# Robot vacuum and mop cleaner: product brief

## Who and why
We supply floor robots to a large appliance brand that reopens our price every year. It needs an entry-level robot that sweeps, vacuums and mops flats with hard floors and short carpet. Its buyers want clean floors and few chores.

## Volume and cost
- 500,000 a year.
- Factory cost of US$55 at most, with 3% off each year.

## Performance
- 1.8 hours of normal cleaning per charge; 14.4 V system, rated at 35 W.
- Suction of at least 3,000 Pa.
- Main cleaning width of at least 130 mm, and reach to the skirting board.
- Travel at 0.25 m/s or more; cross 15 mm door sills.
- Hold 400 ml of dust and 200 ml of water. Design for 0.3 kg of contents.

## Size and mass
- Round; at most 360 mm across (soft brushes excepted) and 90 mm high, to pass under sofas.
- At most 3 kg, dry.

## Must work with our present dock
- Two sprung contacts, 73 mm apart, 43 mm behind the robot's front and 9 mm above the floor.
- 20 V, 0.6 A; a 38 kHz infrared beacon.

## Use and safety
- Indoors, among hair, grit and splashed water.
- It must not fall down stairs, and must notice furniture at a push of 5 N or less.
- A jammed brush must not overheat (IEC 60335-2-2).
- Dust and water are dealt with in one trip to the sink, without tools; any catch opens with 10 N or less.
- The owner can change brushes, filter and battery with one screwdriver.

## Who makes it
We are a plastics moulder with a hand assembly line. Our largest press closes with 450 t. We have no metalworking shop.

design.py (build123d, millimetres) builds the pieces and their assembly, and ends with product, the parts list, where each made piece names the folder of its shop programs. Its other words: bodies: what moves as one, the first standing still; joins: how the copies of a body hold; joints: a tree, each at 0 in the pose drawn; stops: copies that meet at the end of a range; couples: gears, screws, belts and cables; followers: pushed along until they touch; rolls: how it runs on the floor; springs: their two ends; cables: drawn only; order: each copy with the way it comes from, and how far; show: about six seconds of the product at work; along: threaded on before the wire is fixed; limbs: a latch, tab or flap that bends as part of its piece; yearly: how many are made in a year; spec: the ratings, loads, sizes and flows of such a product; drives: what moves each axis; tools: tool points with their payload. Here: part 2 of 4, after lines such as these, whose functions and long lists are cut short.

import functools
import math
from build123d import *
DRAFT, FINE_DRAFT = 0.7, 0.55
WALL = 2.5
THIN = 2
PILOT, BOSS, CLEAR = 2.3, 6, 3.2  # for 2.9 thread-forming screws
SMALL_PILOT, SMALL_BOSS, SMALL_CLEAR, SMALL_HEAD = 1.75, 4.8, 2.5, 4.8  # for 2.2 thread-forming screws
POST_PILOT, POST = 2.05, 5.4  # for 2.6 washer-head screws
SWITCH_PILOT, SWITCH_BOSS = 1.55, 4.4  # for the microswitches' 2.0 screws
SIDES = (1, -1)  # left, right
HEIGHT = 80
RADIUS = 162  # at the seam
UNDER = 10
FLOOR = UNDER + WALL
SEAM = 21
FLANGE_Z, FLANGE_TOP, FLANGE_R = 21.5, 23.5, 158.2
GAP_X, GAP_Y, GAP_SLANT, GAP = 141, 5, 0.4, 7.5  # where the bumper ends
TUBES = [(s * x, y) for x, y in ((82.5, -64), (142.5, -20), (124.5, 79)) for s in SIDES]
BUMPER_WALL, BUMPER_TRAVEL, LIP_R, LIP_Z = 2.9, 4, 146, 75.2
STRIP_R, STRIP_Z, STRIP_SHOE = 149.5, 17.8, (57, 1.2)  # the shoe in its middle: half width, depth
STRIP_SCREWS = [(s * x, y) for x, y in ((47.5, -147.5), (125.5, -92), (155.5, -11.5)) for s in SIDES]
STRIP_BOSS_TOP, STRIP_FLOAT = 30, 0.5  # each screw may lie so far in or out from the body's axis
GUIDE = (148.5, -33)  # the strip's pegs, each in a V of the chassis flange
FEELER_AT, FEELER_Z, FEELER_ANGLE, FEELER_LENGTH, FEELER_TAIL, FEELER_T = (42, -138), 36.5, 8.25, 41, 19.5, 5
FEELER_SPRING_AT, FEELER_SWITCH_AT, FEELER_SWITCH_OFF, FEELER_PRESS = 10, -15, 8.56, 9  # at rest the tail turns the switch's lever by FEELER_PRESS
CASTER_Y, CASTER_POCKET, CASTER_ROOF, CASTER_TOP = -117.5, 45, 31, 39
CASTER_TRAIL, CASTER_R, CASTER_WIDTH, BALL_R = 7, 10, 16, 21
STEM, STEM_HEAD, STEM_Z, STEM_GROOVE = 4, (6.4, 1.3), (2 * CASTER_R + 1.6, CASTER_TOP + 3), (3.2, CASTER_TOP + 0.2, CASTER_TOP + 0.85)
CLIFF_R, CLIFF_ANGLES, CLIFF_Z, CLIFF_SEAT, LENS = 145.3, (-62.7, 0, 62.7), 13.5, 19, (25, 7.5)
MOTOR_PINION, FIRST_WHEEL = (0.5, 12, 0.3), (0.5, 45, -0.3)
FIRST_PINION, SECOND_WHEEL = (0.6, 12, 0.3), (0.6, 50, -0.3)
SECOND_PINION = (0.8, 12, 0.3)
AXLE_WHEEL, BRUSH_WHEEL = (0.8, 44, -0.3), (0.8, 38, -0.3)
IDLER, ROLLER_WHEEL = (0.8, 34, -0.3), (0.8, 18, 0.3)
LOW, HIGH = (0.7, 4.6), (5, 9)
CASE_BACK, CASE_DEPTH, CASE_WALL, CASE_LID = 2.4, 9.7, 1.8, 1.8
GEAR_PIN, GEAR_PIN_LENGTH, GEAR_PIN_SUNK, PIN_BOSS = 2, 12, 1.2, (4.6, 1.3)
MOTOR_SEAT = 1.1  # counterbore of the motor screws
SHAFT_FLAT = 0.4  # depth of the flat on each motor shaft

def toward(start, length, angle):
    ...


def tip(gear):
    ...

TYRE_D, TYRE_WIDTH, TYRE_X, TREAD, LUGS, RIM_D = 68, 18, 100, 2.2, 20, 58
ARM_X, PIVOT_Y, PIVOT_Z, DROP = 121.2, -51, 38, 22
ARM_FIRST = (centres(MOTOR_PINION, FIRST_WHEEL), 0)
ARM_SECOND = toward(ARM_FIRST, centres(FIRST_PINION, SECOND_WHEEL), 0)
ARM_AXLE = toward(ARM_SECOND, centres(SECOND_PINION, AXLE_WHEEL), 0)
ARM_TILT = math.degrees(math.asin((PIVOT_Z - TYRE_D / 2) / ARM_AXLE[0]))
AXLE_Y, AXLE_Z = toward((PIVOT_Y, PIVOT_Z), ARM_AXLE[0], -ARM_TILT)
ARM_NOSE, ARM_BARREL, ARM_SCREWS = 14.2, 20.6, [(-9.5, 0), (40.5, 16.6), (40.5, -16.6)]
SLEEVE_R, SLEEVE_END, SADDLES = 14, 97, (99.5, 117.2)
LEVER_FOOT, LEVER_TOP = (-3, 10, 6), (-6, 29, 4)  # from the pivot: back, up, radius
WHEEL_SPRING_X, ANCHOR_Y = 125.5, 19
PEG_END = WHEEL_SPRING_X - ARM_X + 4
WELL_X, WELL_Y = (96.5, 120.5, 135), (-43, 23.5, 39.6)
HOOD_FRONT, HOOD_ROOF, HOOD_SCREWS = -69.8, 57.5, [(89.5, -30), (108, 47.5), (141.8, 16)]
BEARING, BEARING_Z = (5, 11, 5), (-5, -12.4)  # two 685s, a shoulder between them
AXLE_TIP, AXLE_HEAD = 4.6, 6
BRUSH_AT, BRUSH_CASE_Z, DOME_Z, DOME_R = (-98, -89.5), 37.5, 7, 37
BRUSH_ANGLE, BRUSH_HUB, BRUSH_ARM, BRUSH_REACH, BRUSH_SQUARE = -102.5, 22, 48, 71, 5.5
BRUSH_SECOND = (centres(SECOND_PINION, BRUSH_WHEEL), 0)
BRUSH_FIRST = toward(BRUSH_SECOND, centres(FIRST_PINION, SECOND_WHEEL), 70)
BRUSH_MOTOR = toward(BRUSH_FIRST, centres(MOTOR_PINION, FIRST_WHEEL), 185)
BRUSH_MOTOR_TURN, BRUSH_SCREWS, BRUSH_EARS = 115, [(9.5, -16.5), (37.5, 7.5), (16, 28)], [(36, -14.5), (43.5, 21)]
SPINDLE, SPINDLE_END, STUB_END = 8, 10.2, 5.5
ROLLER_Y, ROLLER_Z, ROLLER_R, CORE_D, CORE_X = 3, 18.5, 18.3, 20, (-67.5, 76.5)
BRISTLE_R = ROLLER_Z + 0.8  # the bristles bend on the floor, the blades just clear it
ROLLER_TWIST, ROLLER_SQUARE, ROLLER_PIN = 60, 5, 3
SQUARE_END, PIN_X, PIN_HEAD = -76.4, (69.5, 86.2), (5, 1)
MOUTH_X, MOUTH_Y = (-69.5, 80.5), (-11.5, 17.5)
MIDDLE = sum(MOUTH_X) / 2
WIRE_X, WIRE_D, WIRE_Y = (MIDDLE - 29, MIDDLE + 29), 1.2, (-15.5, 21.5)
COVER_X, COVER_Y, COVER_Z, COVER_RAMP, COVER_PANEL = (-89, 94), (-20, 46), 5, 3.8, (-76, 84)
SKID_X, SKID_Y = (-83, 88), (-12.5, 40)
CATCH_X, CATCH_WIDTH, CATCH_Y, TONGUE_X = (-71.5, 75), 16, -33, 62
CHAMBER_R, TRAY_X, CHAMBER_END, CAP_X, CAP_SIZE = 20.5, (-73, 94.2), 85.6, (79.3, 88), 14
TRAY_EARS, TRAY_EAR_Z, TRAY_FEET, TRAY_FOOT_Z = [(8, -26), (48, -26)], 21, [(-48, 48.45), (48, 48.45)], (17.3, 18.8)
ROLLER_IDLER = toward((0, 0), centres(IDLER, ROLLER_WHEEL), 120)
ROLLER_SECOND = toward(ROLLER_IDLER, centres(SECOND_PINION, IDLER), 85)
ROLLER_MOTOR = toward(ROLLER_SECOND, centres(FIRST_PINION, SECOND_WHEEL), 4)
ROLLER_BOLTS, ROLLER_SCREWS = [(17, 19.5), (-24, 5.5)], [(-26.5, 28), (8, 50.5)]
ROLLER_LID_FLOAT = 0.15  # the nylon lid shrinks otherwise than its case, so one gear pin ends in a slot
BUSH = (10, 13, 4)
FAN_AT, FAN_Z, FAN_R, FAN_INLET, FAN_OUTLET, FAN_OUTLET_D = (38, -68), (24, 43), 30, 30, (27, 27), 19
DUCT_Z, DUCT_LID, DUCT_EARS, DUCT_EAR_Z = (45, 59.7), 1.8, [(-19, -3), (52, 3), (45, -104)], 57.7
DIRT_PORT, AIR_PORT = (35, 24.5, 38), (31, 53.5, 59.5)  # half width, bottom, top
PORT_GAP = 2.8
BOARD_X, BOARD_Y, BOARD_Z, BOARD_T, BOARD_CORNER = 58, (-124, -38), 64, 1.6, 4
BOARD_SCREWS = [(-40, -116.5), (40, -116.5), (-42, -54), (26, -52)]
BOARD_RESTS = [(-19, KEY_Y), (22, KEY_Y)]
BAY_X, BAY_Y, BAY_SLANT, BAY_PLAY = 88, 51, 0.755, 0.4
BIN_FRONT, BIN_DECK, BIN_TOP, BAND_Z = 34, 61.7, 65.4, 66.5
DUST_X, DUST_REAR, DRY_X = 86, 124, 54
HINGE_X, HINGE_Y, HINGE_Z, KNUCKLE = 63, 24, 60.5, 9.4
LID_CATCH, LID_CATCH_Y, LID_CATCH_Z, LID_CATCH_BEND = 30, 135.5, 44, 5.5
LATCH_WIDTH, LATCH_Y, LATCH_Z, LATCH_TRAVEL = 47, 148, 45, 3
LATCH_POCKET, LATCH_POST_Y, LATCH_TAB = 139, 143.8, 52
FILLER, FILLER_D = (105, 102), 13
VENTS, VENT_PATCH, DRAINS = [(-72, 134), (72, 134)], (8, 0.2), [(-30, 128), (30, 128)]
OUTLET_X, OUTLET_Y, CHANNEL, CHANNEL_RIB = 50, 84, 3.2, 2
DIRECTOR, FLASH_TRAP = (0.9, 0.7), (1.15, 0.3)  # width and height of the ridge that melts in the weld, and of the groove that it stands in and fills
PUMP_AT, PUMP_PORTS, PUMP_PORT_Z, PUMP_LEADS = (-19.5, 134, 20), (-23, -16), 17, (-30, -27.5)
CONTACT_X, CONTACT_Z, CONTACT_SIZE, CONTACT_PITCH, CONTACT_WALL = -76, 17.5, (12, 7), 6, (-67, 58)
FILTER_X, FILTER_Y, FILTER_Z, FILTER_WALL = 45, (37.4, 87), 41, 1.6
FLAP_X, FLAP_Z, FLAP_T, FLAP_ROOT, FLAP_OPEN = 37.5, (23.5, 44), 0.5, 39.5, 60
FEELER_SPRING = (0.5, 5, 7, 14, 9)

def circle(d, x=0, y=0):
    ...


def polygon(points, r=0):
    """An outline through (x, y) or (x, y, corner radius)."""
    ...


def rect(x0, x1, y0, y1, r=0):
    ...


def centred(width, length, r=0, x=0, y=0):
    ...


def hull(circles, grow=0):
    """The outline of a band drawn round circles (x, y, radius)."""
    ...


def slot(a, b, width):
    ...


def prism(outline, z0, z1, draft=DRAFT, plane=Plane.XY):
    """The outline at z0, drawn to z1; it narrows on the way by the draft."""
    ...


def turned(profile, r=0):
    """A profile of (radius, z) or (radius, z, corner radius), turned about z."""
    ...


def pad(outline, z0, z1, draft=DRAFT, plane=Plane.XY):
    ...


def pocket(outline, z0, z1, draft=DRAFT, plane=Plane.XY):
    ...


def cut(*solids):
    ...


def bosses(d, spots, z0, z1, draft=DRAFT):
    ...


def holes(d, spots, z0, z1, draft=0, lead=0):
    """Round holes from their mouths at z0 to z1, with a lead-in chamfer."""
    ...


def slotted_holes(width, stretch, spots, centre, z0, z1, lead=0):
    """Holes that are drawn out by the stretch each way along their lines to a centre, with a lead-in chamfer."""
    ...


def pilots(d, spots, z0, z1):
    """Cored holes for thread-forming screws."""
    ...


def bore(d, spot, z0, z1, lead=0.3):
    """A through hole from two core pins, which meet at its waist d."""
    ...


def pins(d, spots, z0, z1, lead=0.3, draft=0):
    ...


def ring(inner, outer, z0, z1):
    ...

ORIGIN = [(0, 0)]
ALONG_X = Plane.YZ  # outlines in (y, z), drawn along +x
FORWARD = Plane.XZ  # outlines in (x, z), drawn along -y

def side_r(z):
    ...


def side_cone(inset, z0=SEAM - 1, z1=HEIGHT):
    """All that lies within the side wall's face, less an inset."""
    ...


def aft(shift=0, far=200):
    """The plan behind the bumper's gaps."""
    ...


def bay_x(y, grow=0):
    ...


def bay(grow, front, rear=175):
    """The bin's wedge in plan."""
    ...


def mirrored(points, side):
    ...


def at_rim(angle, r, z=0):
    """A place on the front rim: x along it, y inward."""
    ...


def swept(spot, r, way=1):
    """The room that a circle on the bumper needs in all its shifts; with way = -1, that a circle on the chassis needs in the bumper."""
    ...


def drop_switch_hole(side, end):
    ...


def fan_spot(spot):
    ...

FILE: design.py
def make_bumper_strip():
    half, depth = STRIP_SHOE
    with BuildPart() as strip:
        add(turned([(STRIP_R, STRIP_Z, 0.5), (RADIUS - 3.5, STRIP_Z + 0.3, 3), (RADIUS - 0.1, SEAM - 1.2), (RADIUS, SEAM), (STRIP_R - 0.1, SEAM)]))
        shoe = turned([(STRIP_R + 0.6, STRIP_Z + 1), (STRIP_R + 1, STRIP_Z - depth, 0.5), (RADIUS - 6.5, STRIP_Z - depth, 3), (RADIUS - 2.5, STRIP_Z + 1.6)])
        add(shoe & prism(rect(-half - 3, half + 3, -200, -100), STRIP_Z + 2, STRIP_Z - depth - 1, 45))
        pocket(aft(-GAP), SEAM + 1, 0, -1)
        reach, deep = LENS[0] / 2 + 3.5 + BUMPER_TRAVEL, 6.3 + BUMPER_TRAVEL
        notch = polygon([(-reach - 5, 6), (-reach, -deep, 5), (reach, -deep, 5), (reach + 5, 6)])
        cut(*[prism(notch, STRIP_Z - 2, SEAM + 1, 1).moved(at_rim(angle, CLIFF_R)) for angle in CLIFF_ANGLES])
        for spot, r in ((BRUSH_AT, 17.2), *[(tube, 5.2) for tube in TUBES[2:4]]):
            pocket(hull([(*spot, r), *swept(spot, r, -1)]), 0, SEAM + 1, 0)
        pins(4, [(s * GUIDE[0], GUIDE[1]) for s in SIDES], SEAM - 1, FLANGE_TOP + 0.3)
        slotted_holes(SMALL_CLEAR, STRIP_FLOAT - 0.15, STRIP_SCREWS, (0, 0), SEAM, 0)
        slotted_holes(SMALL_HEAD, STRIP_FLOAT - 0.3, STRIP_SCREWS, (0, 0), STRIP_Z - 2, SEAM - 1.3)
    return strip.part


def make_bumper_arm():
    """Its tail holds the switch pressed, and a touch lets it go. The same piece serves both sides, turned over.."""
    half = FEELER_T / 2
    with BuildPart() as arm:
        for outline in (circle(9), rect(0, FEELER_LENGTH, half - 3.6, half), circle(6, FEELER_LENGTH), rect(-FEELER_TAIL, 0, -2, 1), circle(FEELER_T, -FEELER_TAIL)):
            for s in SIDES:
                pad(outline, 0, s * half, 0)
        pad(circle(FEELER_SPRING[1] - 2 * FEELER_SPRING[0] - 0.3, FEELER_SPRING_AT), 0, -half - 3, 2, FORWARD)
        holes(POST + 0.3, ORIGIN, half, -half, lead=0.3)
        holes(2.6, [(FEELER_LENGTH, 0)], half, -half)
        holes(2, [(-FEELER_TAIL, 0)], half, -half)
    return arm.part


# ======== Caster

def make_caster_swivel():
    middle = 17
    well_plan = lambda grow: rect(-CASTER_WIDTH / 2 - 0.5 - grow, CASTER_WIDTH / 2 + 0.5 + grow, CASTER_TRAIL - CASTER_R - 1 - grow, CASTER_TRAIL + CASTER_R + 1 + grow, 2 + grow)
    ball = lambda inset, top: turned([(0, 5 + inset), (BALL_R - 8 - inset / 2, 5 + inset, 6 - inset), (BALL_R - inset - 0.3, middle - 3 + inset / 3, 12 - inset), (BALL_R - inset, top), (0, top)])
    with BuildPart() as swivel:
        add(ball(0, CASTER_ROOF - 3))
        cut(ball(1.8, CASTER_ROOF) - prism(well_plan(1.8), 0, 2 * CASTER_R + 3.4))
        bosses(8, ORIGIN, 2 * CASTER_R + 2, CASTER_ROOF - 0.1)
        add(prism(well_plan(1.8), 0, 2 * CASTER_R + 3.4) & ball(0.5, CASTER_ROOF))
        for s in SIDES:
            add(prism(rect(s * CASTER_WIDTH / 2, s * BALL_R, CASTER_TRAIL - 2.4, CASTER_TRAIL + 2.4), 0, CASTER_R + 2.8, 1) & ball(0.5, CASTER_ROOF))
        pocket(well_plan(0), 4, 2 * CASTER_R + 1.6)
        bore(STEM - 0.09, (0, 0), STEM_Z[0], CASTER_ROOF - 0.1)
        pocket(circle(2.96, CASTER_TRAIL, CASTER_R), -BALL_R, BALL_R, 0, ALONG_X)
    return swivel.part


def make_caster_roller():
    half = CASTER_WIDTH / 2
    with BuildPart() as roller:
        with BuildSketch(Plane.XZ):
            with BuildLine():
                tread = ThreePointArc((CASTER_R - 1.6, -half + 0.4), (CASTER_R, 0), (CASTER_R - 1.6, half - 0.4))
                upper = [(6.9, half - 0.4), (6.7, 1.1), (3.3, 1.1), (3.1, half), (1.68, half)]
                Polyline(tread @ 1, *upper, (1.6, 0), *[(r, -z) for r, z in upper[::-1]], tread @ 0)
            make_face()
        revolve(axis=Axis.Z)
    return roller.part


def make_caster_stem():
    """Knurled under its head."""
    with BuildPart() as stem:
        pins(STEM, ORIGIN, *STEM_Z)
        pins(STEM_HEAD[0], ORIGIN, STEM_Z[0], STEM_Z[0] - STEM_HEAD[1])
        cut(ring(STEM_GROOVE[0], STEM + 1, *STEM_GROOVE[1:]))
    return stem.part


# ======== Gears and gear cases

@functools.cache
def teeth(module, count, shift):
    """A 20 degree involute outline, with backlash; a tooth points along +x."""
    pressure = math.radians(20)
    base, top, root = module * count / 2 * math.cos(pressure), tip((module, count, shift)), module * (count / 2 - 1.25 + shift)
    involute = lambda angle: math.tan(angle) - angle
    half = lambda r: math.degrees((math.pi / 2 + 2 * shift * math.tan(pressure) - 0.09) / count + involute(pressure) - involute(math.acos(min(base / r, 1))))
    start, edges = max(base, root), []
    for k in range(count):
        at = lambda r, way, tooth=k: toward((0, 0), r, tooth * 360 / count + way * half(r))
        for way in SIDES:
            edges.append(Edge.make_three_point_arc(*(at(r, way) for r in (start, start + (top - start) * 0.45, top))))
            if start > root:
                edges.append(Edge.make_line(at(root, way), at(start, way)))
        edges += [Edge.make_line(at(top, -1), at(top, 1)), Edge.make_line(at(root, 1), at(root, -1, k + 1))]
    face = Face(Wire(edges))
    return face if face.normal_at().Z > 0 else -face


def gear_wheel(gear, level, hub):
    """A toothed rim on a web, cored from both faces."""
    rim = 2 * tip(gear) - 4.5 * gear[0] - 3.2
    pad(teeth(*gear), *level, 0)
    cut(ring(hub, rim, level[0] - 1, level[0] + 0.9), ring(hub, rim, level[1] - 0.9, level[1] + 1))


def gear_hub(d=4.4):
    """From the pin's boss to the case's lid."""
    foot = PIN_BOSS[1] + 0.1
    bosses(d, ORIGIN, foot, CASE_DEPTH - 0.1, 0)
    holes(PIN_BOSS[0] + 0.6, ORIGIN, 0, foot)
    holes(GEAR_PIN + 0.1, ORIGIN, foot, CASE_DEPTH, lead=0.3)


def pinion(gear, shaft, z0, z1):
    """Its bore has the flat of the motor's shaft."""
    with BuildPart() as part:
        pad(teeth(*gear), z0, z1, 0)
        holes(shaft - 0.04, ORIGIN, z0, z1, lead=0.2)
        pad(rect(shaft / 2 - SHAFT_FLAT, shaft / 2 + 0.3, -1, 1), z0 + 0.4, z1, 0)
    return part.part


def make_motor_pinion():
    return pinion(MOTOR_PINION, WHEEL_MOTOR["shaft"], LOW[0] - 0.3, LOW[1] + 0.2)


def make_first_gear():
    with BuildPart() as gear:
        gear_wheel(FIRST_WHEEL, LOW, 2 * tip(FIRST_PINION) + 0.4)
        pad(teeth(*FIRST_PINION), LOW[1], HIGH[1] + 0.2, 0)
        gear_hub()
    return gear.part


def make_second_gear():
    with BuildPart() as gear:
        gear_wheel(SECOND_WHEEL, HIGH, 2 * tip(SECOND_PINION) + 0.4)
        pad(teeth(*SECOND_PINION), LOW[0] - 0.1, HIGH[0], 0)
        cut(ring(5.4, 13, HIGH[1] - 1.6, CASE_DEPTH))
        gear_hub()
    return gear.part


def make_axle_gear():
    with BuildPart() as gear:
        gear_wheel(AXLE_WHEEL, LOW, 10.6)
        bosses(10.6, ORIGIN, LOW[0], CASE_DEPTH - 0.4)
        bore(AXLE_HEAD - 0.09, (0, 0), LOW[0], CASE_DEPTH - 0.4)
    return gear.part


def make_idler():
    with BuildPart() as gear:
        gear_wheel(IDLER, LOW, 7.4)
        gear_hub()
    return gear.part


def make_roller_pinion():
    return pinion(FIRST_PINION, ROLLER_MOTOR_SIZE["shaft"], HIGH[0] - 0.2, HIGH[1] + 0.2)


def make_roller_gear():
    """Its journal runs in the bush and has the roller's square socket."""
    end = -CASE_BACK - 2
    with BuildPart() as gear:
        pad(teeth(*ROLLER_WHEEL), LOW[0] - 0.3, LOW[1], 0)
        pins(BUSH[0] - 0.05, ORIGIN, LOW[0], end, draft=FINE_DRAFT)
        bosses(7.5, ORIGIN, LOW[1], CASE_DEPTH - 0.15)
        pins(4.9, ORIGIN, CASE_DEPTH - 1, CASE_DEPTH + CASE_LID + 0.6)
        pocket(centred(ROLLER_SQUARE + 0.25, ROLLER_SQUARE + 0.25), end, 2.5)
        pocket(centred(ROLLER_SQUARE + 1.2, ROLLER_SQUARE + 1.2, 0.9), end, end + 0.6, 45)
        holes(2.6, ORIGIN, CASE_DEPTH + 3, LOW[1], 0.5)
    return gear.part


def make_brush_gear():
    """The side brush's output gear, spindle and square in one."""
    shoulder, end = BRUSH_CASE_Z - SPINDLE_END, BRUSH_CASE_Z - STUB_END
    with BuildPart() as gear:
        gear_wheel(BRUSH_WHEEL, LOW, SPINDLE + 0.6)
        bosses(SPINDLE + 0.6, ORIGIN, LOW[0], CASE_DEPTH - 0.15, FINE_DRAFT)
        bosses(SPINDLE, ORIGIN, CASE_DEPTH - 0.15, shoulder, FINE_DRAFT)
        pad(centred(BRUSH_SQUARE, BRUSH_SQUARE, 0.8), shoulder, end)
        bosses(SPINDLE + 0.6, ORIGIN, LOW[0], 0.1, 0)
        pins(6.9, ORIGIN, LOW[0], -CASE_BACK + 0.2)
        holes(4.4, ORIGIN, -CASE_BACK, end - 9.5, FINE_DRAFT)
        pilots(SMALL_PILOT, ORIGIN, end, end - 8)
    return gear.part


def case_circle(gear, at):
    return (*at, tip(gear) + 0.5 + CASE_WALL)


def gear_case(plan, gear_pins, screws, motor, motor_at, motor_turn, bolts=()):
    """A tray on z = 0, with its motor behind it."""
    taps = [toward(motor_at, s * motor["screws"], motor_turn) for s in SIDES]
    pad(hull(plan), -CASE_BACK, CASE_DEPTH, FINE_DRAFT)
    pocket(hull(plan, -CASE_WALL), CASE_DEPTH, 0, FINE_DRAFT)
    bosses(SMALL_BOSS - 0.3, screws, -1, CASE_DEPTH, FINE_DRAFT)
    pilots(SMALL_PILOT, screws, CASE_DEPTH, 0.5)
    bosses(PIN_BOSS[0], gear_pins, 0, PIN_BOSS[1], 2)
    holes(GEAR_PIN - 0.03, gear_pins, PIN_BOSS[1], -GEAR_PIN_SUNK, lead=0.15)
    holes(motor["boss"] + 0.1, [motor_at], 1, -CASE_BACK)
    holes(motor["thread"] + 0.25, taps, 1, -CASE_BACK)
    holes(2 * motor["thread"] + 0.4, taps, 0, -MOTOR_SEAT)
    for spot in bolts:
        bosses(BOSS - 0.3, [spot], -1, CASE_DEPTH, FINE_DRAFT)
        bore(CLEAR, spot, CASE_DEPTH, -CASE_BACK, 0.2)


def gear_lid(plan, gear_pins, screws, bolts=(), stretch=0):
    """The lid of a gear case, with a lip that goes into it. The lip keeps clear of the second gear, which turns on the last pin.
    With a stretch, that pin's hole is a slot toward the first."""
    top, pin_hole, pin_end = CASE_DEPTH + CASE_LID, GEAR_PIN + 0.05, GEAR_PIN_LENGTH - GEAR_PIN_SUNK + 0.2
    lip = prism(hull(plan, -CASE_WALL - 0.15), CASE_DEPTH + 0.5, CASE_DEPTH - 0.5, 0) - prism(hull(plan, -CASE_WALL - 1.2), 0, top, 0)
    gaps = [circle(2 * tip(SECOND_WHEEL) + 3, *gear_pins[-1]), *[circle(BOSS + 0.2, *spot) for spot in (*screws, *bolts)]]
    add(lip - [prism(gap, 0, top, 0) for gap in gaps])
    pad(hull(plan, -0.1), CASE_DEPTH, top, 2)
    bosses(5.5, gear_pins, top - 1, top + 0.6, 5)
    holes(pin_hole, gear_pins[:-1] if stretch else gear_pins, CASE_DEPTH, pin_end, lead=0.15)
    if stretch:
        slotted_holes(pin_hole, stretch, gear_pins[-1:], gear_pins[0], CASE_DEPTH, pin_end, lead=0.15)
    holes(SMALL_CLEAR, screws, CASE_DEPTH, top)
    if bolts:
        holes(CLEAR, bolts, CASE_DEPTH, top)


# ======== Wheel modules

ARM_PLAN = [(0, 0, ARM_NOSE), (*ARM_AXLE, ARM_BARREL)]


def sleeve_r(x):
    return SLEEVE_R - (ARM_X - CASE_BACK - x) * math.tan(math.radians(FINE_DRAFT))


def lever_circle(spec, side):
    back, up, r = spec
    along, across = toward((0, 0), math.hypot(back, up), math.degrees(math.atan2(up, back)) + ARM_TILT)
    return along, side * across, r


def wheel_case(side):
    """Gear case, motor sleeve, bearing boss and spring lever. The sleeve is the arm's pivot."""
    boss_end = BEARING_Z[1]
    peg = [lever_circle(LEVER_TOP, side)[:2]]
    with BuildPart() as case:
        pad(hull([lever_circle(LEVER_FOOT, side), lever_circle(LEVER_TOP, side)]), -CASE_BACK, 0, 0)
        gear_case(ARM_PLAN, [ARM_FIRST, ARM_SECOND], ARM_SCREWS, WHEEL_MOTOR, (0, 0), 90)
        bosses(2 * SLEEVE_R, ORIGIN, -CASE_BACK, SLEEVE_END - ARM_X, FINE_DRAFT)
        holes(WHEEL_MOTOR["can"] + 0.7, ORIGIN, SLEEVE_END - ARM_X, -CASE_BACK, FINE_DRAFT)
        bosses(BEARING[1] + 4.6, [ARM_AXLE], -CASE_BACK, boss_end)
        holes(BEARING[1], [ARM_AXLE], boss_end, BEARING_Z[1] + BEARING[2], FINE_DRAFT, 0.3)
        holes(BEARING[1], [ARM_AXLE], 0, BEARING_Z[0], FINE_DRAFT, 0.3)
        holes(9.6, [ARM_AXLE], 1, boss_end)
        bosses(POST + 0.05, peg, 0, PEG_END, FINE_DRAFT)
        pilots(POST_PILOT, peg, PEG_END, -0.5)
    return case.part


def make_left_wheel_case():
    return wheel_case(1)


def make_right_wheel_case():
    with BuildPart() as case:
        add(mirror(wheel_case(1), Plane.XZ, mode=Mode.PRIVATE))
    return case.part


def make_wheel_lid():
    with BuildPart() as lid:
        gear_lid(ARM_PLAN, [ARM_FIRST, ARM_SECOND], ARM_SCREWS)
        add(ring(22, 25, CASE_DEPTH + 1, CASE_DEPTH + CASE_LID + 0.8).moved(Location(ARM_AXLE)))
    return lid.part


AXLE_STEPS = [0.8] + [ARM_X - TYRE_X + z for z in (BEARING_Z[1], 0, CASE_DEPTH - 0.8)]


def make_axle():
    """Knurled at both ends, for the hub and the gear."""
    start, seat, shoulder, end = AXLE_STEPS
    with BuildPart() as axle:
        add(turned([(0, start), (AXLE_TIP / 2 - 0.3, start), (AXLE_TIP / 2, start + 0.3), (AXLE_TIP / 2, seat - 0.6), (BEARING[0] / 2, seat), (BEARING[0] / 2, shoulder),
                    (AXLE_HEAD / 2, shoulder), (AXLE_HEAD / 2, end - 0.3), (AXLE_HEAD / 2 - 0.3, end), (0, end)]))
    return axle.part


def rim_keys():
    return [prism(rect(RIM_D / 2 - 1, RIM_D / 2 + 0.9, -1.2, 1.2), 0, TYRE_WIDTH, FINE_DRAFT).rotate(Axis.Z, k * 72) for k in range(5)]


def make_wheel_hub():
    """A dish that is open toward the arm; z = 0 is its inboard face."""
    with BuildPart() as hub:
        pad(circle(RIM_D), 0, TYRE_WIDTH, FINE_DRAFT)
        add(rim_keys())
        pocket(circle(RIM_D - 4), TYRE_WIDTH, THIN, FINE_DRAFT)
        with PolarLocations(0, 5):
            pad(rect(3, RIM_D / 2 - 1, -0.7, 0.7), 1, 7)
        bosses(9.4, ORIGIN, 1, AXLE_STEPS[1] - 0.9)
        bosses(6.8, ORIGIN, 1, AXLE_STEPS[1], 0)
        bore(AXLE_TIP - 0.09, (0, 0), AXLE_STEPS[1], 0)
    return hub.part


def make_tyre():
    """Moulded over the hub: two staggered rows of blocks, which overlap in the middle."""
    with BuildPart() as tyre:
        pad(circle(TYRE_D), 0, TYRE_WIDTH, 0)
        chamfer(tyre.edges().filter_by(GeomType.CIRCLE), 0.8)
        groove = polygon([(TYRE_D / 2 - TREAD, -1.8), (TYRE_D / 2 + 1, -2.7), (TYRE_D / 2 + 1, 2.7), (TYRE_D / 2 - TREAD, 1.8)])
        with PolarLocations(0, LUGS):
            pocket(groove, 0, TYRE_WIDTH / 2 - 0.5, 2)
        with PolarLocations(0, LUGS, 180 / LUGS):
            pocket(groove, TYRE_WIDTH, TYRE_WIDTH / 2 + 0.5, 2)
        pocket(circle(RIM_D), 0, TYRE_WIDTH, FINE_DRAFT)
        cut(*rim_keys())
    return tyre.part


def lever_edges(turn, height):
    """The y of the spring lever's rear edge at a height over the pivot, with the arm let down by turn."""
    (y0, z0), (y1, z1) = [toward((0, 0), math.hypot(b, u), math.degrees(math.atan2(u, b)) - turn) for b, u, _ in (LEVER_FOOT, LEVER_TOP)]
    normal = math.atan2(z1 - z0, y1 - y0) - math.acos((LEVER_FOOT[2] - LEVER_TOP[2]) / math.hypot(y1 - y0, z1 - z0))
    return PIVOT_Y + y0 + (LEVER_FOOT[2] - (height - z0) * math.sin(normal)) / math.cos(normal)

def hood():
    """The left wheel's fixed cover: the upper saddles, both stops, the spring's anchor and the switch's seat.."""
    inner, step, outer = WELL_X[0] - THIN, ARM_X, WELL_X[2] + 2.4
    arch = TYRE_D / 2 + 4.6

    def body(inset, foot):
        over_tyre = prism(rect(inner + inset, step - inset, -40, 50), foot, HEIGHT, FINE_DRAFT) & prism(circle(2 * (arch - inset), AXLE_Y, FLANGE_TOP + 10), 0, 200, 0, ALONG_X)
        over_tyre -= prism(rect(0, 200, -60, 60), 0, FLANGE_TOP + 11, 0)
        skirt = prism(rect(inner + inset, step - inset, 0, AXLE_Y + arch - inset + 0.1), foot, FLANGE_TOP + 11, FINE_DRAFT)
        over_arm = prism(rect(inner + inset, outer - inset, HOOD_FRONT + inset, WELL_Y[1] + 5 - inset), foot, HOOD_ROOF - inset, FINE_DRAFT)
        return over_arm + over_tyre + skirt

    with BuildPart() as cover:
        add(body(0, FLANGE_TOP))
        cut(body(THIN, FLANGE_TOP))
        for x in SADDLES:
            pad(rect(x - 1.2, x + 1.2, HOOD_FRONT + 1, PIVOT_Y + 17.3), HOOD_ROOF - 1, PIVOT_Z, FINE_DRAFT)
            pocket(circle(2 * sleeve_r(x + 1.3) + 0.3, PIVOT_Y, PIVOT_Z), x - 1.5, x + 1.5, 0, ALONG_X)
        gate = WHEEL_MOTOR["can"] / 2 + 0.6
        pocket(hull([(PIVOT_Y, PIVOT_Z, gate), (PIVOT_Y, 0, gate + 0.7)]), inner - 1, WELL_X[0] + 0.6, 0, ALONG_X)
        pad(rect(ARM_X + 1, ARM_X + 8, AXLE_Y - 1.2, AXLE_Y + 1.2), HOOD_ROOF - 1, AXLE_Z + ARM_BARREL - 0.03, 0)
        pocket(rect(ARM_X - CASE_BACK - 0.3, ARM_X + PEG_END + 2.5, PIVOT_Y - 11.5, lever_edges(DROP, HOOD_ROOF - PIVOT_Z)), HOOD_ROOF - THIN, HOOD_ROOF, 0)
        hook = PIVOT_Z + LEVER_TOP[1]
        bosses(POST + 0.2, [(WHEEL_SPRING_X, ANCHOR_Y)], HOOD_ROOF - 1, hook + 4, FINE_DRAFT)
        pad(rect(WHEEL_SPRING_X - 0.8, WHEEL_SPRING_X + 0.8, ANCHOR_Y - 8, ANCHOR_Y + 7), HOOD_ROOF - 1, hook - 4)
        pilots(POST_PILOT, [(WHEEL_SPRING_X, ANCHOR_Y)], hook + 4, HOOD_ROOF)
        pins(2, [drop_switch_hole(1, 1)], HOOD_ROOF - 1, HOOD_ROOF + 4.5)
        bosses(SWITCH_BOSS, [drop_switch_hole(1, -1)], HOOD_ROOF - 1, HOOD_ROOF - 6)
        pilots(SWITCH_PILOT, [drop_switch_hole(1, -1)], HOOD_ROOF, HOOD_ROOF - 5)
        (x0, y0), (x1, y1), (x2, y2) = HOOD_SCREWS
        pad(hull([(x2, y2, 3.8), (outer - 0.5, y2 - 4, 1), (outer - 0.5, y2 + 4, 1)]), FLANGE_TOP, FLANGE_TOP + THIN, 0)
        pad(hull([(x0, y0, 3.8), (inner + 0.5, y0 - 4, 1), (inner + 0.5, y0 + 4, 1)]), FLANGE_TOP, FLANGE_TOP + THIN, 0)
        pad(hull([(x1, y1, 3.8), (x1 - 4, AXLE_Y + arch - 0.5, 1), (x1 + 4, AXLE_Y + arch - 0.5, 1)]), FLANGE_TOP, FLANGE_TOP + THIN, 0)
        holes(CLEAR, HOOD_SCREWS, FLANGE_TOP, FLANGE_TOP + THIN)
    return cover.part


def make_left_hood():
    return hood()


def make_right_hood():
    with BuildPart() as cover:
        add(mirror(hood(), Plane.YZ, mode=Mode.PRIVATE))
    return cover.part


# ======== Side brush

BRUSH_PLAN = [case_circle(BRUSH_WHEEL, (0, 0)), case_circle(SECOND_WHEEL, BRUSH_SECOND), case_circle(FIRST_WHEEL, BRUSH_FIRST), (*BRUSH_MOTOR, 12.8), *[(*spot, 2.5) for spot in BRUSH_SCREWS]]


def make_brush_case():
    with BuildPart() as case:
        gear_case(BRUSH_PLAN, [BRUSH_FIRST, BRUSH_SECOND], BRUSH_SCREWS, BRUSH_MOTOR_SIZE, BRUSH_MOTOR, BRUSH_MOTOR_TURN)
        holes(7.05, ORIGIN, 0, -CASE_BACK, lead=0.3)
    return case.part


def make_brush_lid():
    """Its long boss carries the spindle down into the chassis.."""
    top, floor = CASE_DEPTH + CASE_LID, BRUSH_CASE_Z - FLOOR
    with BuildPart() as lid:
        for ear, gear in zip(BRUSH_EARS, (BRUSH_SECOND, BRUSH_FIRST)):
            pad(hull([(*ear, 3.4), (*gear, 9)]), CASE_DEPTH, top, 0)
        gear_lid(BRUSH_PLAN, [BRUSH_FIRST, BRUSH_SECOND], BRUSH_SCREWS)
        bosses(12.3, ORIGIN, top - 1, floor + 2, FINE_DRAFT)
        with PolarLocations(0, 3):
            pad(rect(5, 9, -0.7, 0.7), top - 1, floor)
        holes(SPINDLE + 0.15, ORIGIN, CASE_DEPTH, floor + 3, FINE_DRAFT, 0.3)
        holes(CLEAR, BRUSH_EARS, CASE_DEPTH, top)
    return lid.part


BRUSH_Z, TUFT_Z, TUFT_D, TUFT_SEAT, TUFT_DROOP = 1.2, 4, 3, 6, 12  # straight tufts would end 2 below the floor
TUFT_ROOT = Location((BRUSH_ARM - TUFT_SEAT, 0, TUFT_Z), (0, TUFT_DROOP, 0))


def make_side_brush():
    """A soft hub with three arms; the tufts are bonded into sloping grooves under their ends."""
    top = SPINDLE_END - 0.3
    groove = prism(slot((0, -TUFT_Z), (0, 0), TUFT_D), 0, TUFT_SEAT + 2, 0, ALONG_X).moved(TUFT_ROOT)
    with BuildPart() as brush:
        add(turned([(0, BRUSH_Z), (BRUSH_HUB / 2 - 0.4, BRUSH_Z, 1), (BRUSH_HUB / 2, TUFT_Z), (BRUSH_HUB / 2 - 0.2, top), (0, top)]))
        cut(turned([(5.8, top), (9, top), (8.8, STUB_END - 0.8), (6, STUB_END - 0.8)]))
        with PolarLocations(0, 3):
            pad(slot((-0.3, TUFT_Z), (0.3, TUFT_Z), TUFT_D + 2.2), BRUSH_HUB / 2 - 1.5, BRUSH_ARM, 0.3, ALONG_X)
            cut(groove)
        pocket(centred(BRUSH_SQUARE + 0.1, BRUSH_SQUARE + 0.1, 0.8), top, STUB_END)
        holes(SMALL_CLEAR, ORIGIN, BRUSH_Z, top)
        holes(SMALL_HEAD, ORIGIN, BRUSH_Z, STUB_END - 1.5)
    return brush.part


def make_tuft():
    """A bundle of nylon bristles that fans out along +x, drawn as the floor bends it."""
    knee_x, bristle = 59, 0.5
    with BuildPart() as tuft:
        add(prism(circle(TUFT_D), 0, TUFT_SEAT + 1, 0, ALONG_X).moved(TUFT_ROOT))
        add(prism(centred(4.2, 2.2, 0.5), TUFT_SEAT + 0.6, TUFT_SEAT + 1.6, 0, ALONG_X).moved(TUFT_ROOT))
        for k in range(-4, 5):
            layer = k % 2
            root = (TUFT_ROOT * Pos(TUFT_SEAT + 1.1, k * 0.41, layer - 0.5)).position
            knee, end = Vector(knee_x, k * 0.68, bristle + 1.2 * layer), Vector(BRUSH_REACH, k * 0.92, bristle + 0.6 * layer)
            add(Solid.make_cone(0.37, bristle - 0.08, (knee - root).length + 0.6, Plane(root, z_dir=knee - root)))
            add(Solid.make_cylinder(bristle, (end - knee).length, Plane(knee, z_dir=end - knee)))
    return tuft.part


# ======== Roller module

ROLLER_PLAN = [case_circle(ROLLER_WHEEL, (0, 0)), case_circle(IDLER, ROLLER_IDLER), case_circle(SECOND_WHEEL, ROLLER_SECOND), (*ROLLER_MOTOR, 13),
               *[(*spot, 2.5) for spot in ROLLER_SCREWS], *[(*spot, 3.2) for spot in ROLLER_BOLTS]]
TRAY_BOLTS, TRAY_PILOT = [(ROLLER_Y - x, ROLLER_Z + y) for x, y in ROLLER_BOLTS], 9


def make_roller_case():
    with BuildPart() as case:
        gear_case(ROLLER_PLAN, [ROLLER_IDLER, ROLLER_SECOND], ROLLER_SCREWS, ROLLER_MOTOR_SIZE, ROLLER_MOTOR, 0, ROLLER_BOLTS)
        pins(BUSH[1] + 3.4, ORIGIN, -1, -BUSH[2] - 1)
        holes(BUSH[1] - 0.01, ORIGIN, 0, -BUSH[2], FINE_DRAFT, 0.3)
        holes(BUSH[0] + 0.8, ORIGIN, 0, -CASE_BACK - 3)
    return case.part


def make_roller_lid():
    with BuildPart() as lid:
        gear_lid(ROLLER_PLAN, [ROLLER_IDLER, ROLLER_SECOND], ROLLER_SCREWS, ROLLER_BOLTS, ROLLER_LID_FLOAT)
        holes(5.05, ORIGIN, CASE_DEPTH, CASE_DEPTH + CASE_LID, lead=0.3)
    return lid.part


def chamber(grow=0):
    """The roller chamber's section, open at the bottom."""
    return hull([(ROLLER_Y, ROLLER_Z, CHAMBER_R), (ROLLER_Y, ROLLER_Z - 30, CHAMBER_R + 0.5)], grow)


def throat(grow=0, end=BIN_FRONT - PORT_GAP):
    half, bottom, top = DIRT_PORT
    return prism(rect(-half - grow, half + grow, bottom - grow, top + grow, 3 + grow), -BIN_FRONT, -ROLLER_Y - 5, -0.6 if grow else 0.6, FORWARD) & prism(rect(-99, 99, 0, end), 0, 60, 0)


def make_roller_tray():
    """The roller's chamber, with the throat to the bin."""
    half = CAP_SIZE / 2
    drafted = lambda x0, x1: prism(rect(x0, x1, -50, 50), FLOOR, 50)
    backing = lambda side, top: polygon([(ROLLER_Y + side * (CHAMBER_R + out), z) for out, z in ((0.7, FLOOR), (2.45, FLOOR), (2.6, top), (0.7, top))])
    with BuildPart() as tray:
        add(prism(chamber(2.2), TRAY_X[0], 99, 0, ALONG_X) & drafted(-99, CHAMBER_END + 2.2))
        add(prism(rect(CHAMBER_END, 99, ROLLER_Y - half - 2.2, ROLLER_Y + half + 2.2), FLOOR, ROLLER_Z + half + 2.2) & prism(rect(0, TRAY_X[1], -50, 50), 0, 50, 0))
        add(throat(THIN))
        for y, z in TRAY_BOLTS:
            add(prism(rect(TRAY_X[0] - 2, TRAY_X[0] + 11, y - 2.8, y + 2.8), max(z - 12, FLOOR), z + 3, 1) & prism(rect(TRAY_X[0], 0, -50, 50), 0, 50, 0))
        for x, y in TRAY_EARS:
            pad(hull([(x, y, 3.8), (x - 4, -18, 1), (x + 4, -18, 1)]), TRAY_EAR_Z, TRAY_EAR_Z + THIN, 0)
            pad(backing(-1, TRAY_EAR_Z + THIN), x - 5.5, x + 5.5, 0, ALONG_X)
        for x, y in TRAY_FEET:  # their ribs back the roller cover
            pad(rect(x - 7, x + 7, ROLLER_Y + CHAMBER_R, BAY_Y - 0.4, 1), *TRAY_FOOT_Z, 0)
            pad(backing(1, TRAY_FOOT_Z[1]), x - 7, x + 7, 0, ALONG_X)
            for s in SIDES:
                pad(rect(x + s * 5, x + s * 6.6, ROLLER_Y + CHAMBER_R + 1.5, BAY_Y - 1.5), TRAY_FOOT_Z[0], FLOOR)
        bosses(BOSS + 0.3, DUCT_EARS[:2], ROLLER_Z + 10, DUCT_EAR_Z)
        cut(prism(chamber(), -99, 99, 0, ALONG_X) & drafted(TRAY_X[0] + THIN, CHAMBER_END))
        pocket(rect(CHAMBER_END - 2, TRAY_X[1] + 1, ROLLER_Y - half - 0.25, ROLLER_Y + half + 0.25), FLOOR, ROLLER_Z + half + 0.05)
        cut(throat())
        pocket(hull([(ROLLER_Y, ROLLER_Z, BUSH[1] / 2 + 1.75), (ROLLER_Y, 0, BUSH[1] / 2 + 2.1)]), TRAY_X[0] - 1, TRAY_X[0] + 3, 0, ALONG_X)
        for spot in TRAY_BOLTS:
            pocket(circle(PILOT, *spot), TRAY_X[0], TRAY_X[0] + TRAY_PILOT, 0, ALONG_X)
        y, z = TRAY_BOLTS[1]
        pocket(rect(TRAY_X[0] + THIN, TRAY_X[0] + TRAY_PILOT, y - 1.4, y + 1.2, 0.5), FLOOR, z - 3)
        holes(CLEAR, TRAY_EARS, TRAY_EAR_Z, TRAY_EAR_Z + THIN)
        holes(SMALL_CLEAR, TRAY_FEET, *TRAY_FOOT_Z)
        pilots(PILOT, DUCT_EARS[:2], DUCT_EAR_Z, ROLLER_Z + CHAMBER_R + 2.5)
    return tray.part


def make_roller_tube():
    """The roller's pieces have z along the robot's x."""
    with BuildPart() as tube:
        with BuildSketch(Plane.XY.offset(CORE_X[0])):
            Circle(CORE_D / 2)
            Circle(CORE_D / 2 - THIN, mode=Mode.SUBTRACT)
        extrude(amount=CORE_X[1] - CORE_X[0])
    return tube.part


def roller_plug(face, way):
    """A flange on the tube's end, and a hollow spigot bonded into it."""
    bosses(CORE_D + 4, ORIGIN, face, face + way * 1.8, 0)
    bosses(CORE_D - 2 * THIN - 0.04, ORIGIN, face, face - way * 8, 0.5)
    holes(CORE_D - 7.6, ORIGIN, face - way * 8, face, DRAFT)


def make_drive_plug():
    with BuildPart() as plug:
        roller_plug(CORE_X[0], -1)
        pad(centred(ROLLER_SQUARE, ROLLER_SQUARE, 0.6), CORE_X[0] - 1, SQUARE_END, FINE_DRAFT)
        chamfer(plug.edges().group_by(Axis.Z)[0], 0.4)
        holes(2, ORIGIN, CORE_X[0], TRAY_X[0] + 0.5, 0.5)
    return plug.part


def make_idle_plug():
    with BuildPart() as plug:
        roller_plug(CORE_X[1], 1)
        bosses(7, ORIGIN, CORE_X[1], PIN_X[0])
        holes(ROLLER_PIN - 0.04, ORIGIN, CORE_X[1] + 1.8, PIN_X[0], lead=0.3)
    return plug.part


def make_roller_pin():
    """Knurled where it sits in the plug."""
    with BuildPart() as pin:
        pins(ROLLER_PIN, ORIGIN, PIN_X[1], PIN_X[0])
        pins(PIN_HEAD[0], ORIGIN, PIN_X[1], PIN_X[1] + PIN_HEAD[1])
    return pin.part


def chevron(section, short=0.3):
    """A section swept along the tube in a V."""
    reach, start = CORE_X[1] - MIDDLE - short, section.moved(Location((0, 0, MIDDLE))).rotate(Axis.Z, -ROLLER_TWIST / 2)
    half = Solid.extrude_linear_with_rotation(start, (0, 0, MIDDLE), (0, 0, reach), ROLLER_TWIST * reach / (CORE_X[1] - MIDDLE))
    return half + half.mirror(Plane.XY.offset(MIDDLE))


def roller_strip(half_angle, foot, rest):
    """A section that lies on the tube over twice half_angle, with further corners outside it."""
    r = CORE_D / 2 + 0.02
    seat = Edge.make_three_point_arc(*(toward((0, 0), r, a) for a in (half_angle, 0, -half_angle)))
    corners = [toward((0, 0), r, -half_angle), toward((0, 0), r + foot, -half_angle), *rest, toward((0, 0), r + foot, half_angle), toward((0, 0), r, half_angle)]
    return Face(Wire([seat, *(Edge.make_line(a, b) for a, b in zip(corners, corners[1:]))]))


def make_roller_blade():
    with BuildPart() as blade:
        add(chevron(roller_strip(18, 1.2, [(11.8, -1.1), (ROLLER_R, -0.6), (ROLLER_R, 0.6), (11.8, 1.1)])))
        cut(*[ring(25, 50, x - 1.5, x + 1.5) for x in WIRE_X])  # slits for the guard wires
    return blade.part


def make_bristle_row():
    reach = CORE_X[1] - MIDDLE
    with BuildPart() as row:
        add(chevron(roller_strip(12, 1.3, [])))
        spots = [MIDDLE + s * (1.75 + 3.5 * k) for k in range(int(reach / 3.5)) for s in SIDES]
        ways = [(z, toward((0, 0), 1, ROLLER_TWIST * (abs(z - MIDDLE) / reach - 0.5))) for z in spots if min(abs(z - x) for x in WIRE_X) > 2.8]
        add([Solid.make_cone(1, 1.65, BRISTLE_R - 10.6, Plane((10.6 * x, 10.6 * y, z), z_dir=(x, y, 0))) for z, (x, y) in ways])
    return row.part


def make_roller_cap():
    """The idle end's bearing."""
    with BuildPart() as cap:
        pad(centred(CAP_SIZE, CAP_SIZE, 1.5), *CAP_X)
        cut(turned([(3.3, CAP_X[0] + 1.8), (5.2, CAP_X[0] + 1.8), (5.3, CAP_X[1]), (3.2, CAP_X[1])]))
        holes(7, ORIGIN, CAP_X[1], PIN_X[1] - 0.2)
        holes(ROLLER_PIN + 0.1, ORIGIN, *CAP_X, lead=0.4)
    return cap.part


FELT = (7.5, 20, 1)


def make_felt_washer():
    with BuildPart() as felt:
        with BuildSketch():
            Circle(FELT[1] / 2)
            Circle(FELT[0] / 2, mode=Mode.SUBTRACT)
        extrude(amount=FELT[2])
    return felt.part


def make_roller_cover():
    """It is latched in the chassis, and a ramp along its front lifts the robot over sills."""
    top, brow = COVER_Z + THIN, COVER_Z + COVER_RAMP
    tray_front, tray_rear = ROLLER_Y - CHAMBER_R - 0.3, ROLLER_Y + CHAMBER_R + 0.3
    wires = [(x, y) for x in WIRE_X for y in WIRE_Y]
    ramp = lambda lift: prism(polygon([(COVER_Y[0] - 1, brow + 1 + lift), (COVER_Y[0] - 1, 0), (COVER_Y[0] + brow + lift, 0)]), -99, 99, 0, ALONG_X)
    with BuildPart() as cover:
        pad(rect(*COVER_X, *COVER_Y, 3.7), FLOOR, COVER_Z, 1)
        chamfer(cover.edges().group_by(Axis.Z)[0], 1.2)
        cut(ramp(0))
        for x in SKID_X:
            pad(slot((x, SKID_Y[0]), (x, SKID_Y[1]), 1.8), COVER_Z, COVER_Z - 1, 15)
        # the sole's sunk frame round the mouth, and its panel that slopes up to the rear
        pocket(rect(*COVER_PANEL, MOUTH_Y[0] - 2.3, LIP_SECTION[0][0] - 0.5), COVER_Z, COVER_Z + 0.3, 45)
        pocket(polygon([(LIP_SECTION[1][0] + 1, COVER_Z), (COVER_Y[1] + 1, COVER_Z + 0.7), (COVER_Y[1] + 1, COVER_Z)]), *COVER_PANEL, 0, ALONG_X)
        cut(prism(rect(COVER_X[0] + 1.7, COVER_X[1] - 1.7, COVER_Y[0] + 1.7, COVER_Y[1] - 1.7, 2), FLOOR, top, 1) - ramp(2.4))
        pocket(rect(*MOUTH_X, *MOUTH_Y, 1), COVER_Z, top, -40)
        # ribs that close the chamber at the rear and at both ends, and hold the roller's cap
        pad(rect(TRAY_X[0] + 0.2, CHAMBER_END + 1.9, tray_rear, tray_rear + 1.5), top - 1, FLOOR)
        for x, seat in ((TRAY_X[0] + 0.2, circle(BUSH[1] + 3.8, ROLLER_Y, ROLLER_Z)), (CHAMBER_END + 0.4, centred(CAP_SIZE + 0.5, CAP_SIZE, 0, ROLLER_Y, ROLLER_Z))):
            add(prism(rect(x, x + 1.4, tray_front - 1, tray_rear + 1), top - 0.9, FLOOR - 0.1) - [ramp(0.5), prism(seat, -99, 99, 0, ALONG_X)])
        pad(rect(CAP_X[1] + 0.2, CAP_X[1] + 2.8, ROLLER_Y - 4, ROLLER_Y + 4), top - 1, ROLLER_Z - 2)
        for x in (-40, 5, 50):
            pad(rect(x - 0.7, x + 0.7, tray_rear + 1, COVER_Y[1] - 1), top - 1, FLOOR - 1)
        bosses(3.8, wires, top - 0.5, top + 2)
        holes(WIRE_D + 0.15, wires, top + 2, COVER_Z, lead=0.75)
        # two tongues at the rear, two sprung catches at the front
        for s in SIDES:
            pad(rect(s * TONGUE_X - 4, s * TONGUE_X + 4, COVER_Y[1] - 1.6, COVER_Y[1] + 1.8), FLOOR + 0.05, FLOOR + 1.6, 0)
            pad(rect(s * TONGUE_X - 4, s * TONGUE_X + 4, COVER_Y[1] - 1.6, COVER_Y[1] + 0.05), FLOOR - 1, FLOOR + 1, 0)
        root, tip_y, bend, low = COVER_Y[0] - 2.4, CATCH_Y + 0.2, 26, brow + 0.2
        spring = [(COVER_Y[0] + 1, low), (root, low), (root - 0.3, bend - 1.3, 2), (tip_y + 1.8, bend - 1.3, 2), (tip_y + 1.4, low), (tip_y + 0.1, low), (tip_y, FLOOR + 0.05), (tip_y - 1, FLOOR + 0.05),
                  (tip_y - 1, FLOOR + 0.6), (tip_y + 0.1, FLOOR + 3), (tip_y + 0.5, bend, 3.3), (root + 1, bend, 3.3), (root + 1.3, low + 1.6), (COVER_Y[0] + 1, low + 1.6)]
        for x in CATCH_X:
            pad(centred(CATCH_WIDTH + 0.4, 1, 0, x, COVER_Y[0] + 0.39), low, FLOOR, FINE_DRAFT)
            add(prism(polygon(spring), -99, 99, 0, ALONG_X) & prism(centred(CATCH_WIDTH, 60, 0, x, -25), low - 0.5, bend + 1))
    return cover.part


WIRE_BEND, WIRE_Z, WIRE_TIP = 1.4, (COVER_Z - 1.5, COVER_Z + THIN + 2.05 + WIRE_D / 2), 2.1
WIRE_LEG = WIRE_Z[1] + WIRE_TIP - WIRE_BEND * (2 - math.pi / 2)  # where its legs end before they are clinched


def make_guard_wire(clinched=True):
    """A staple that goes into the cover from below; its tips are bent over inside."""
    (front, rear), (low, high) = WIRE_Y, WIRE_Z
    first, last = ([(y, high), (y + s * WIRE_TIP, high)] if clinched else [(y, WIRE_LEG)] for y, s in ((front, -1), (rear, 1)))
    with BuildPart() as wire:
        with BuildLine(Plane.YZ) as path:
            FilletPolyline(*first[::-1], (front, low), (rear, low), *last, radius=WIRE_BEND)
        with BuildSketch(Plane((0, *first[-1]), z_dir=(0, 1, 0) if clinched else (0, 0, 1))):
            Circle(WIRE_D / 2)
        sweep(path=path.line)
    return wire.part


LIP_SECTION = [(24, COVER_Z), (32, COVER_Z), (32, COVER_Z - 1), (27, COVER_Z - 1.4), (24.2, 0.6), (23.2, 1), (25, COVER_Z - 1.2)]


def make_cover_lip():
    """The rubber lip behind the mouth."""
    with BuildPart() as lip:
        with BuildSketch(Plane.YZ.offset(MOUTH_X[0])):
            Polygon(*LIP_SECTION[::-1], align=None)
        extrude(amount=MOUTH_X[1] - MOUTH_X[0], dir=(1, 0, 0))
    return lip.part


# ======== Air duct

def duct_channels(grow):
    """Intake from the bin to the fan, and exhaust from the fan toward the left flank."""
    mouth = AIR_PORT[0]
    return [hull([(*FAN_AT, 19), (12, 0, 21)], grow), hull([(12, 0, 21), (3 - mouth, 26, 3), (mouth - 3, 26, 3), (3 - mouth, 45, 3), (mouth - 3, 45, 3)], grow),
            hull([(*fan_spot(FAN_OUTLET), 10.5), (81, 18, 10), (84, 45, 10)], grow)]


def duct_web():
    return polygon([FAN_AT, fan_spot(FAN_OUTLET), (72, -8), (20, -8)])


def duct_ends():
    return prism(polygon([(-99, BIN_FRONT - PORT_GAP), (42, BIN_FRONT - PORT_GAP), (47, HINGE_Y - 4), (120, HINGE_Y - 4), (120, 99), (-99, 99)]), DUCT_Z[0] - 0.5, BOARD_Z, FINE_DRAFT)


def make_duct():
    bottom, top = DUCT_Z
    with BuildPart() as duct:
        add([prism(plan, top, bottom) for plan in duct_channels(1.9)])
        for ear, root in zip(DUCT_EARS, ((0, 0, 7), (72, 0, 7), (*FAN_AT, 15))):
            pad(hull([(*ear, 3.8), root]), DUCT_EAR_Z, top, 0)
        pad(slot(FAN_AT, (DUCT_EARS[2][0] - 1, DUCT_EARS[2][1] + 5.2), 1.6), DUCT_EAR_Z, bottom + 4)
        pad(duct_web(), DUCT_EAR_Z, top, 0)
        cut(*[prism(plan, top, bottom + 1.8) for plan in duct_channels(0)])
        cut(duct_ends())
        holes(FAN_INLET, [FAN_AT], bottom, bottom + 3)
        holes(FAN_OUTLET_D, [fan_spot(FAN_OUTLET)], bottom, bottom + 3)
        holes(CLEAR, DUCT_EARS, DUCT_EAR_Z, top)
    return duct.part


def make_duct_lid():
    under, top = DUCT_Z[1], DUCT_Z[1] + DUCT_LID
    with BuildPart() as lid:
        add([prism(plan, under, under - 0.8, 0) for plan in duct_channels(-0.2)])
        cut(*[prism(plan, under, under - 0.8, 0) for plan in duct_channels(-1.4)])
        add([prism(plan, under, top, 0) for plan in (*duct_channels(1.9), duct_web())])
        cut(duct_ends())
        bosses(BOSS, BOARD_SCREWS[3:], top, BOARD_Z, 0)
        bosses(BOSS, BOARD_SCREWS[3:], under, BOARD_Z - 10.5)
        bosses(3.6, BOARD_RESTS[1:], top, BOARD_Z, 0)
        pilots(PILOT, BOARD_SCREWS[3:], BOARD_Z, BOARD_Z - 9)
    return lid.part


FAN_GASKET_T, PORT_GASKET_T, LID_GASKET_T, FILTER_GASKET_T = 3, 4, 2, 2


def make_fan_gasket():
    with BuildPart() as gasket:
        pad(hull([(0, 0, FAN_INLET / 2 + 5), (*FAN_OUTLET, FAN_OUTLET_D / 2 + 3.5)]), 0, FAN_GASKET_T, 0)
        holes(FAN_INLET, ORIGIN, 0, FAN_GASKET_T)
        holes(FAN_OUTLET_D, [FAN_OUTLET], 0, FAN_GASKET_T)
    return gasket.part


def port(spec, grow=0):
    half, bottom, top = spec
    return rect(-half - grow, half + grow, bottom - grow, top + grow, 2.5)


def make_port_gasket():
    with BuildPart() as gasket:
        pad(rect(-DIRT_PORT[0] - 3.5, DIRT_PORT[0] + 3.5, SEAM + 0.3, BIN_DECK, 3), 0, PORT_GASKET_T, 0)
        for spec in (DIRT_PORT, AIR_PORT):
            pocket(port(spec), 0, PORT_GASKET_T, 0)
    return gasket.part


# ======== Bin, tank and mop

def dust_plan(grow=0):
    """The dust box, which shares the bin's front and slanted walls."""
    inset, front, x, rear = grow - WALL, BIN_FRONT + THIN - grow, DUST_X + grow, DUST_REAR + grow
    knee = BAY_Y + (x - bay_x(BAY_Y, inset)) / BAY_SLANT
    half = [(bay_x(front, inset), front, 3), (x, knee, 3), (x, rear, 20 + grow)]
    return polygon(half + mirrored(half, -1)[::-1])


def dry_walls(z0, z1):
    """The walls that keep the water from the pump and the latch."""
    return [prism(rect(s * DRY_X - 1.2, s * DRY_X + 1.2, DUST_REAR + 0.5, 170), z0, z1, FINE_DRAFT) for s in SIDES]


LATCH_GUIDE = 1.7  # how far the latch's guides reach behind the bin's wall
LATCH_GUIDE_Y = math.sqrt((side_r(BIN_TOP) - THIN) ** 2 - (LATCH_WIDTH / 2 + LATCH_GUIDE) ** 2) - 0.25


def make_bin():
    """The dust box is open at the top; the water tank round it is open at the bottom."""
    ceiling, sill, pocket_x = BIN_DECK - THIN, LATCH_Z - LATCH_TRAVEL, LATCH_WIDTH / 2 + 2.3
    with BuildPart() as tank:
        add(prism(bay(-THIN, BAY_Y + 8), SEAM, ceiling) & side_cone(THIN))
        pocket(dust_plan(THIN), BIN_TOP, SEAM - 1)
        cut(*dry_walls(BIN_TOP, SEAM - 1))
        pocket(rect(-pocket_x - THIN, pocket_x + THIN, LATCH_POCKET - 1.8, 170), BIN_TOP, sill - THIN)
    with BuildPart() as box:
        add(prism(bay(0, 20), SEAM, BIN_TOP) & side_cone(0))
        pocket(rect(-99, 99, 0, BIN_FRONT), 0, HEIGHT, 0)
        pocket(circle(2 * (side_r(BIN_TOP) - THIN)), BIN_TOP, BIN_DECK, 0)
        cut(tank.part)
        pocket(dust_plan(), BIN_TOP, SEAM + THIN)
        # the latch's pocket, with the post for its spring and screw
        cut(prism(rect(-pocket_x, pocket_x, LATCH_POCKET, 170), BIN_TOP, sill) & prism(circle(2 * (side_r(BIN_TOP) - THIN)), BIN_TOP, sill - 1))
        pocket(rect(-LATCH_WIDTH / 2 - 0.55, LATCH_WIDTH / 2 + 0.55, LATCH_Y, 170), BIN_TOP, sill)
        for s in SIDES:  # rails behind the latch's guides
            pad(rect(s * (LATCH_WIDTH / 2 + 0.4), s * (pocket_x + 1), LATCH_GUIDE_Y - THIN - 2, LATCH_GUIDE_Y - THIN - 0.1), sill - 1, BIN_DECK, FINE_DRAFT)
        bosses(POST + 0.2, [(0, LATCH_POST_Y)], sill - 1, LATCH_TAB + THIN, FINE_DRAFT)
        pilots(POST_PILOT, [(0, LATCH_POST_Y)], LATCH_TAB + THIN, sill + 1)
        # ribs that carry the filter frame and press it on its gasket
        for s in SIDES:
            pad(rect(s * (FILTER_X - 4) - 0.9, s * (FILTER_X - 4) + 0.9, BIN_FRONT + 1, FILTER_Y[0] + 4), SEAM + 1, FILTER_Z)
            pad(rect(s * (FILTER_X - 6), s * (FILTER_X + 2.5), FILTER_Y[1] - 4, FILTER_Y[1] - 2), SEAM + 1, FILTER_Z)
            pad(rect(s * FILTER_X, s * (FILTER_X + 2.3), FILTER_Y[1] - 7, FILTER_Y[1] + 1), SEAM + 1, AIR_PORT[1] + 2, FINE_DRAFT)
            pad(rect(s * (FILTER_X - 8), s * (FILTER_X + 1), FILTER_Y[1] - 0.35, FILTER_Y[1] + 1.9), SEAM + 1, AIR_PORT[1] + 2, FINE_DRAFT)
            for k in SIDES:  # the hinge's lugs
                x = s * HINGE_X + k * (KNUCKLE / 2 + 1.7)
                pad(hull([(HINGE_Y, HINGE_Z, 2.9), (BIN_FRONT + 0.5, BIN_DECK - 1.1, 1), (BIN_FRONT + 0.5, HINGE_Z - 5, 1)]), x - 1.4, x + 1.4, 0, ALONG_X)
        pocket(circle(1.96, HINGE_Y, HINGE_Z), -99, 99, 0, ALONG_X)
        for spec in (DIRT_PORT, AIR_PORT):
            pocket(port(spec), -BIN_FRONT, -BIN_FRONT - 3.2, 0, FORWARD)
        pocket(rect(-LID_CATCH / 2 - 0.5, LID_CATCH / 2 + 0.5, DUST_REAR + 2.3, LID_CATCH_Y), ceiling, BIN_DECK, 0)
        holes(FILLER_D, [FILLER], BIN_DECK, ceiling, lead=0.4)
        holes(2, VENTS, BIN_DECK, ceiling)  # one for each half of the tank, over a membrane
    return box.part


def make_vent_patch():
    with BuildPart() as patch:
        pad(circle(VENT_PATCH[0]), 0, VENT_PATCH[1], 0)
    return patch.part


def make_dust_flap():
    """It hangs inside the dirt port by its upper strip, and the air lifts it.."""
    with BuildPart() as flap:
        pad(rect(-FLAP_X, FLAP_X, *FLAP_Z, 2), 0, FLAP_T, 0)
    return flap.part


SEAL_X, SEAL_Z = (PUMP_LEADS[0] - 2.5, PUMP_PORTS[1] + 3.5), UNDER + THIN + 1
LEAD_SEAL_X = (CONTACT_X - 5.5, CONTACT_X + 5.5)
CHANNEL_RUNS = [((PUMP_PORTS[1], DUST_REAR - 1), (0, 106)), ((0, 106), (0, OUTLET_Y)), ((-OUTLET_X, OUTLET_Y), (OUTLET_X, OUTLET_Y))]

def weld_line(width, height, slope):
    """A strip along the middle of every wall of the tank floor, from the flash trap's floor up."""
    half, foot = width / 2, SEAM - FLASH_TRAP[1]
    top = foot + height
    inside = lambda inset, draft: prism(bay(-inset, BAY_Y + inset), foot, top, draft) & prism(circle(2 * (RADIUS - inset)), foot, top, draft)
    ribs = [((-DRY_X, DUST_REAR + 0.5), (DRY_X, DUST_REAR + 0.5)), *[((s * DRY_X, DUST_REAR + 0.5), (s * DRY_X, 170)) for s in SIDES],
            (CONTACT_WALL, (CONTACT_WALL[0], 40)), (CONTACT_WALL, (-110, CONTACT_WALL[1]))]
    with BuildPart() as ridge:
        add([prism(slot(a, b, CHANNEL + CHANNEL_RIB + 2 * half), foot, top, slope) for a, b in CHANNEL_RUNS])
        cut(*[prism(slot(a, b, CHANNEL + CHANNEL_RIB - 2 * half), foot, top, -slope) for a, b in CHANNEL_RUNS])
        pocket(rect(-99, 99, DUST_REAR + 0.5, 170), foot, top, 0)
        add([prism(slot(a, b, 2 * half), foot, top, slope) & inside(THIN / 2, 0) for a, b in ribs])
        add(inside(THIN / 2 - half, slope) - inside(THIN / 2 + half, -slope))
    return ridge.part
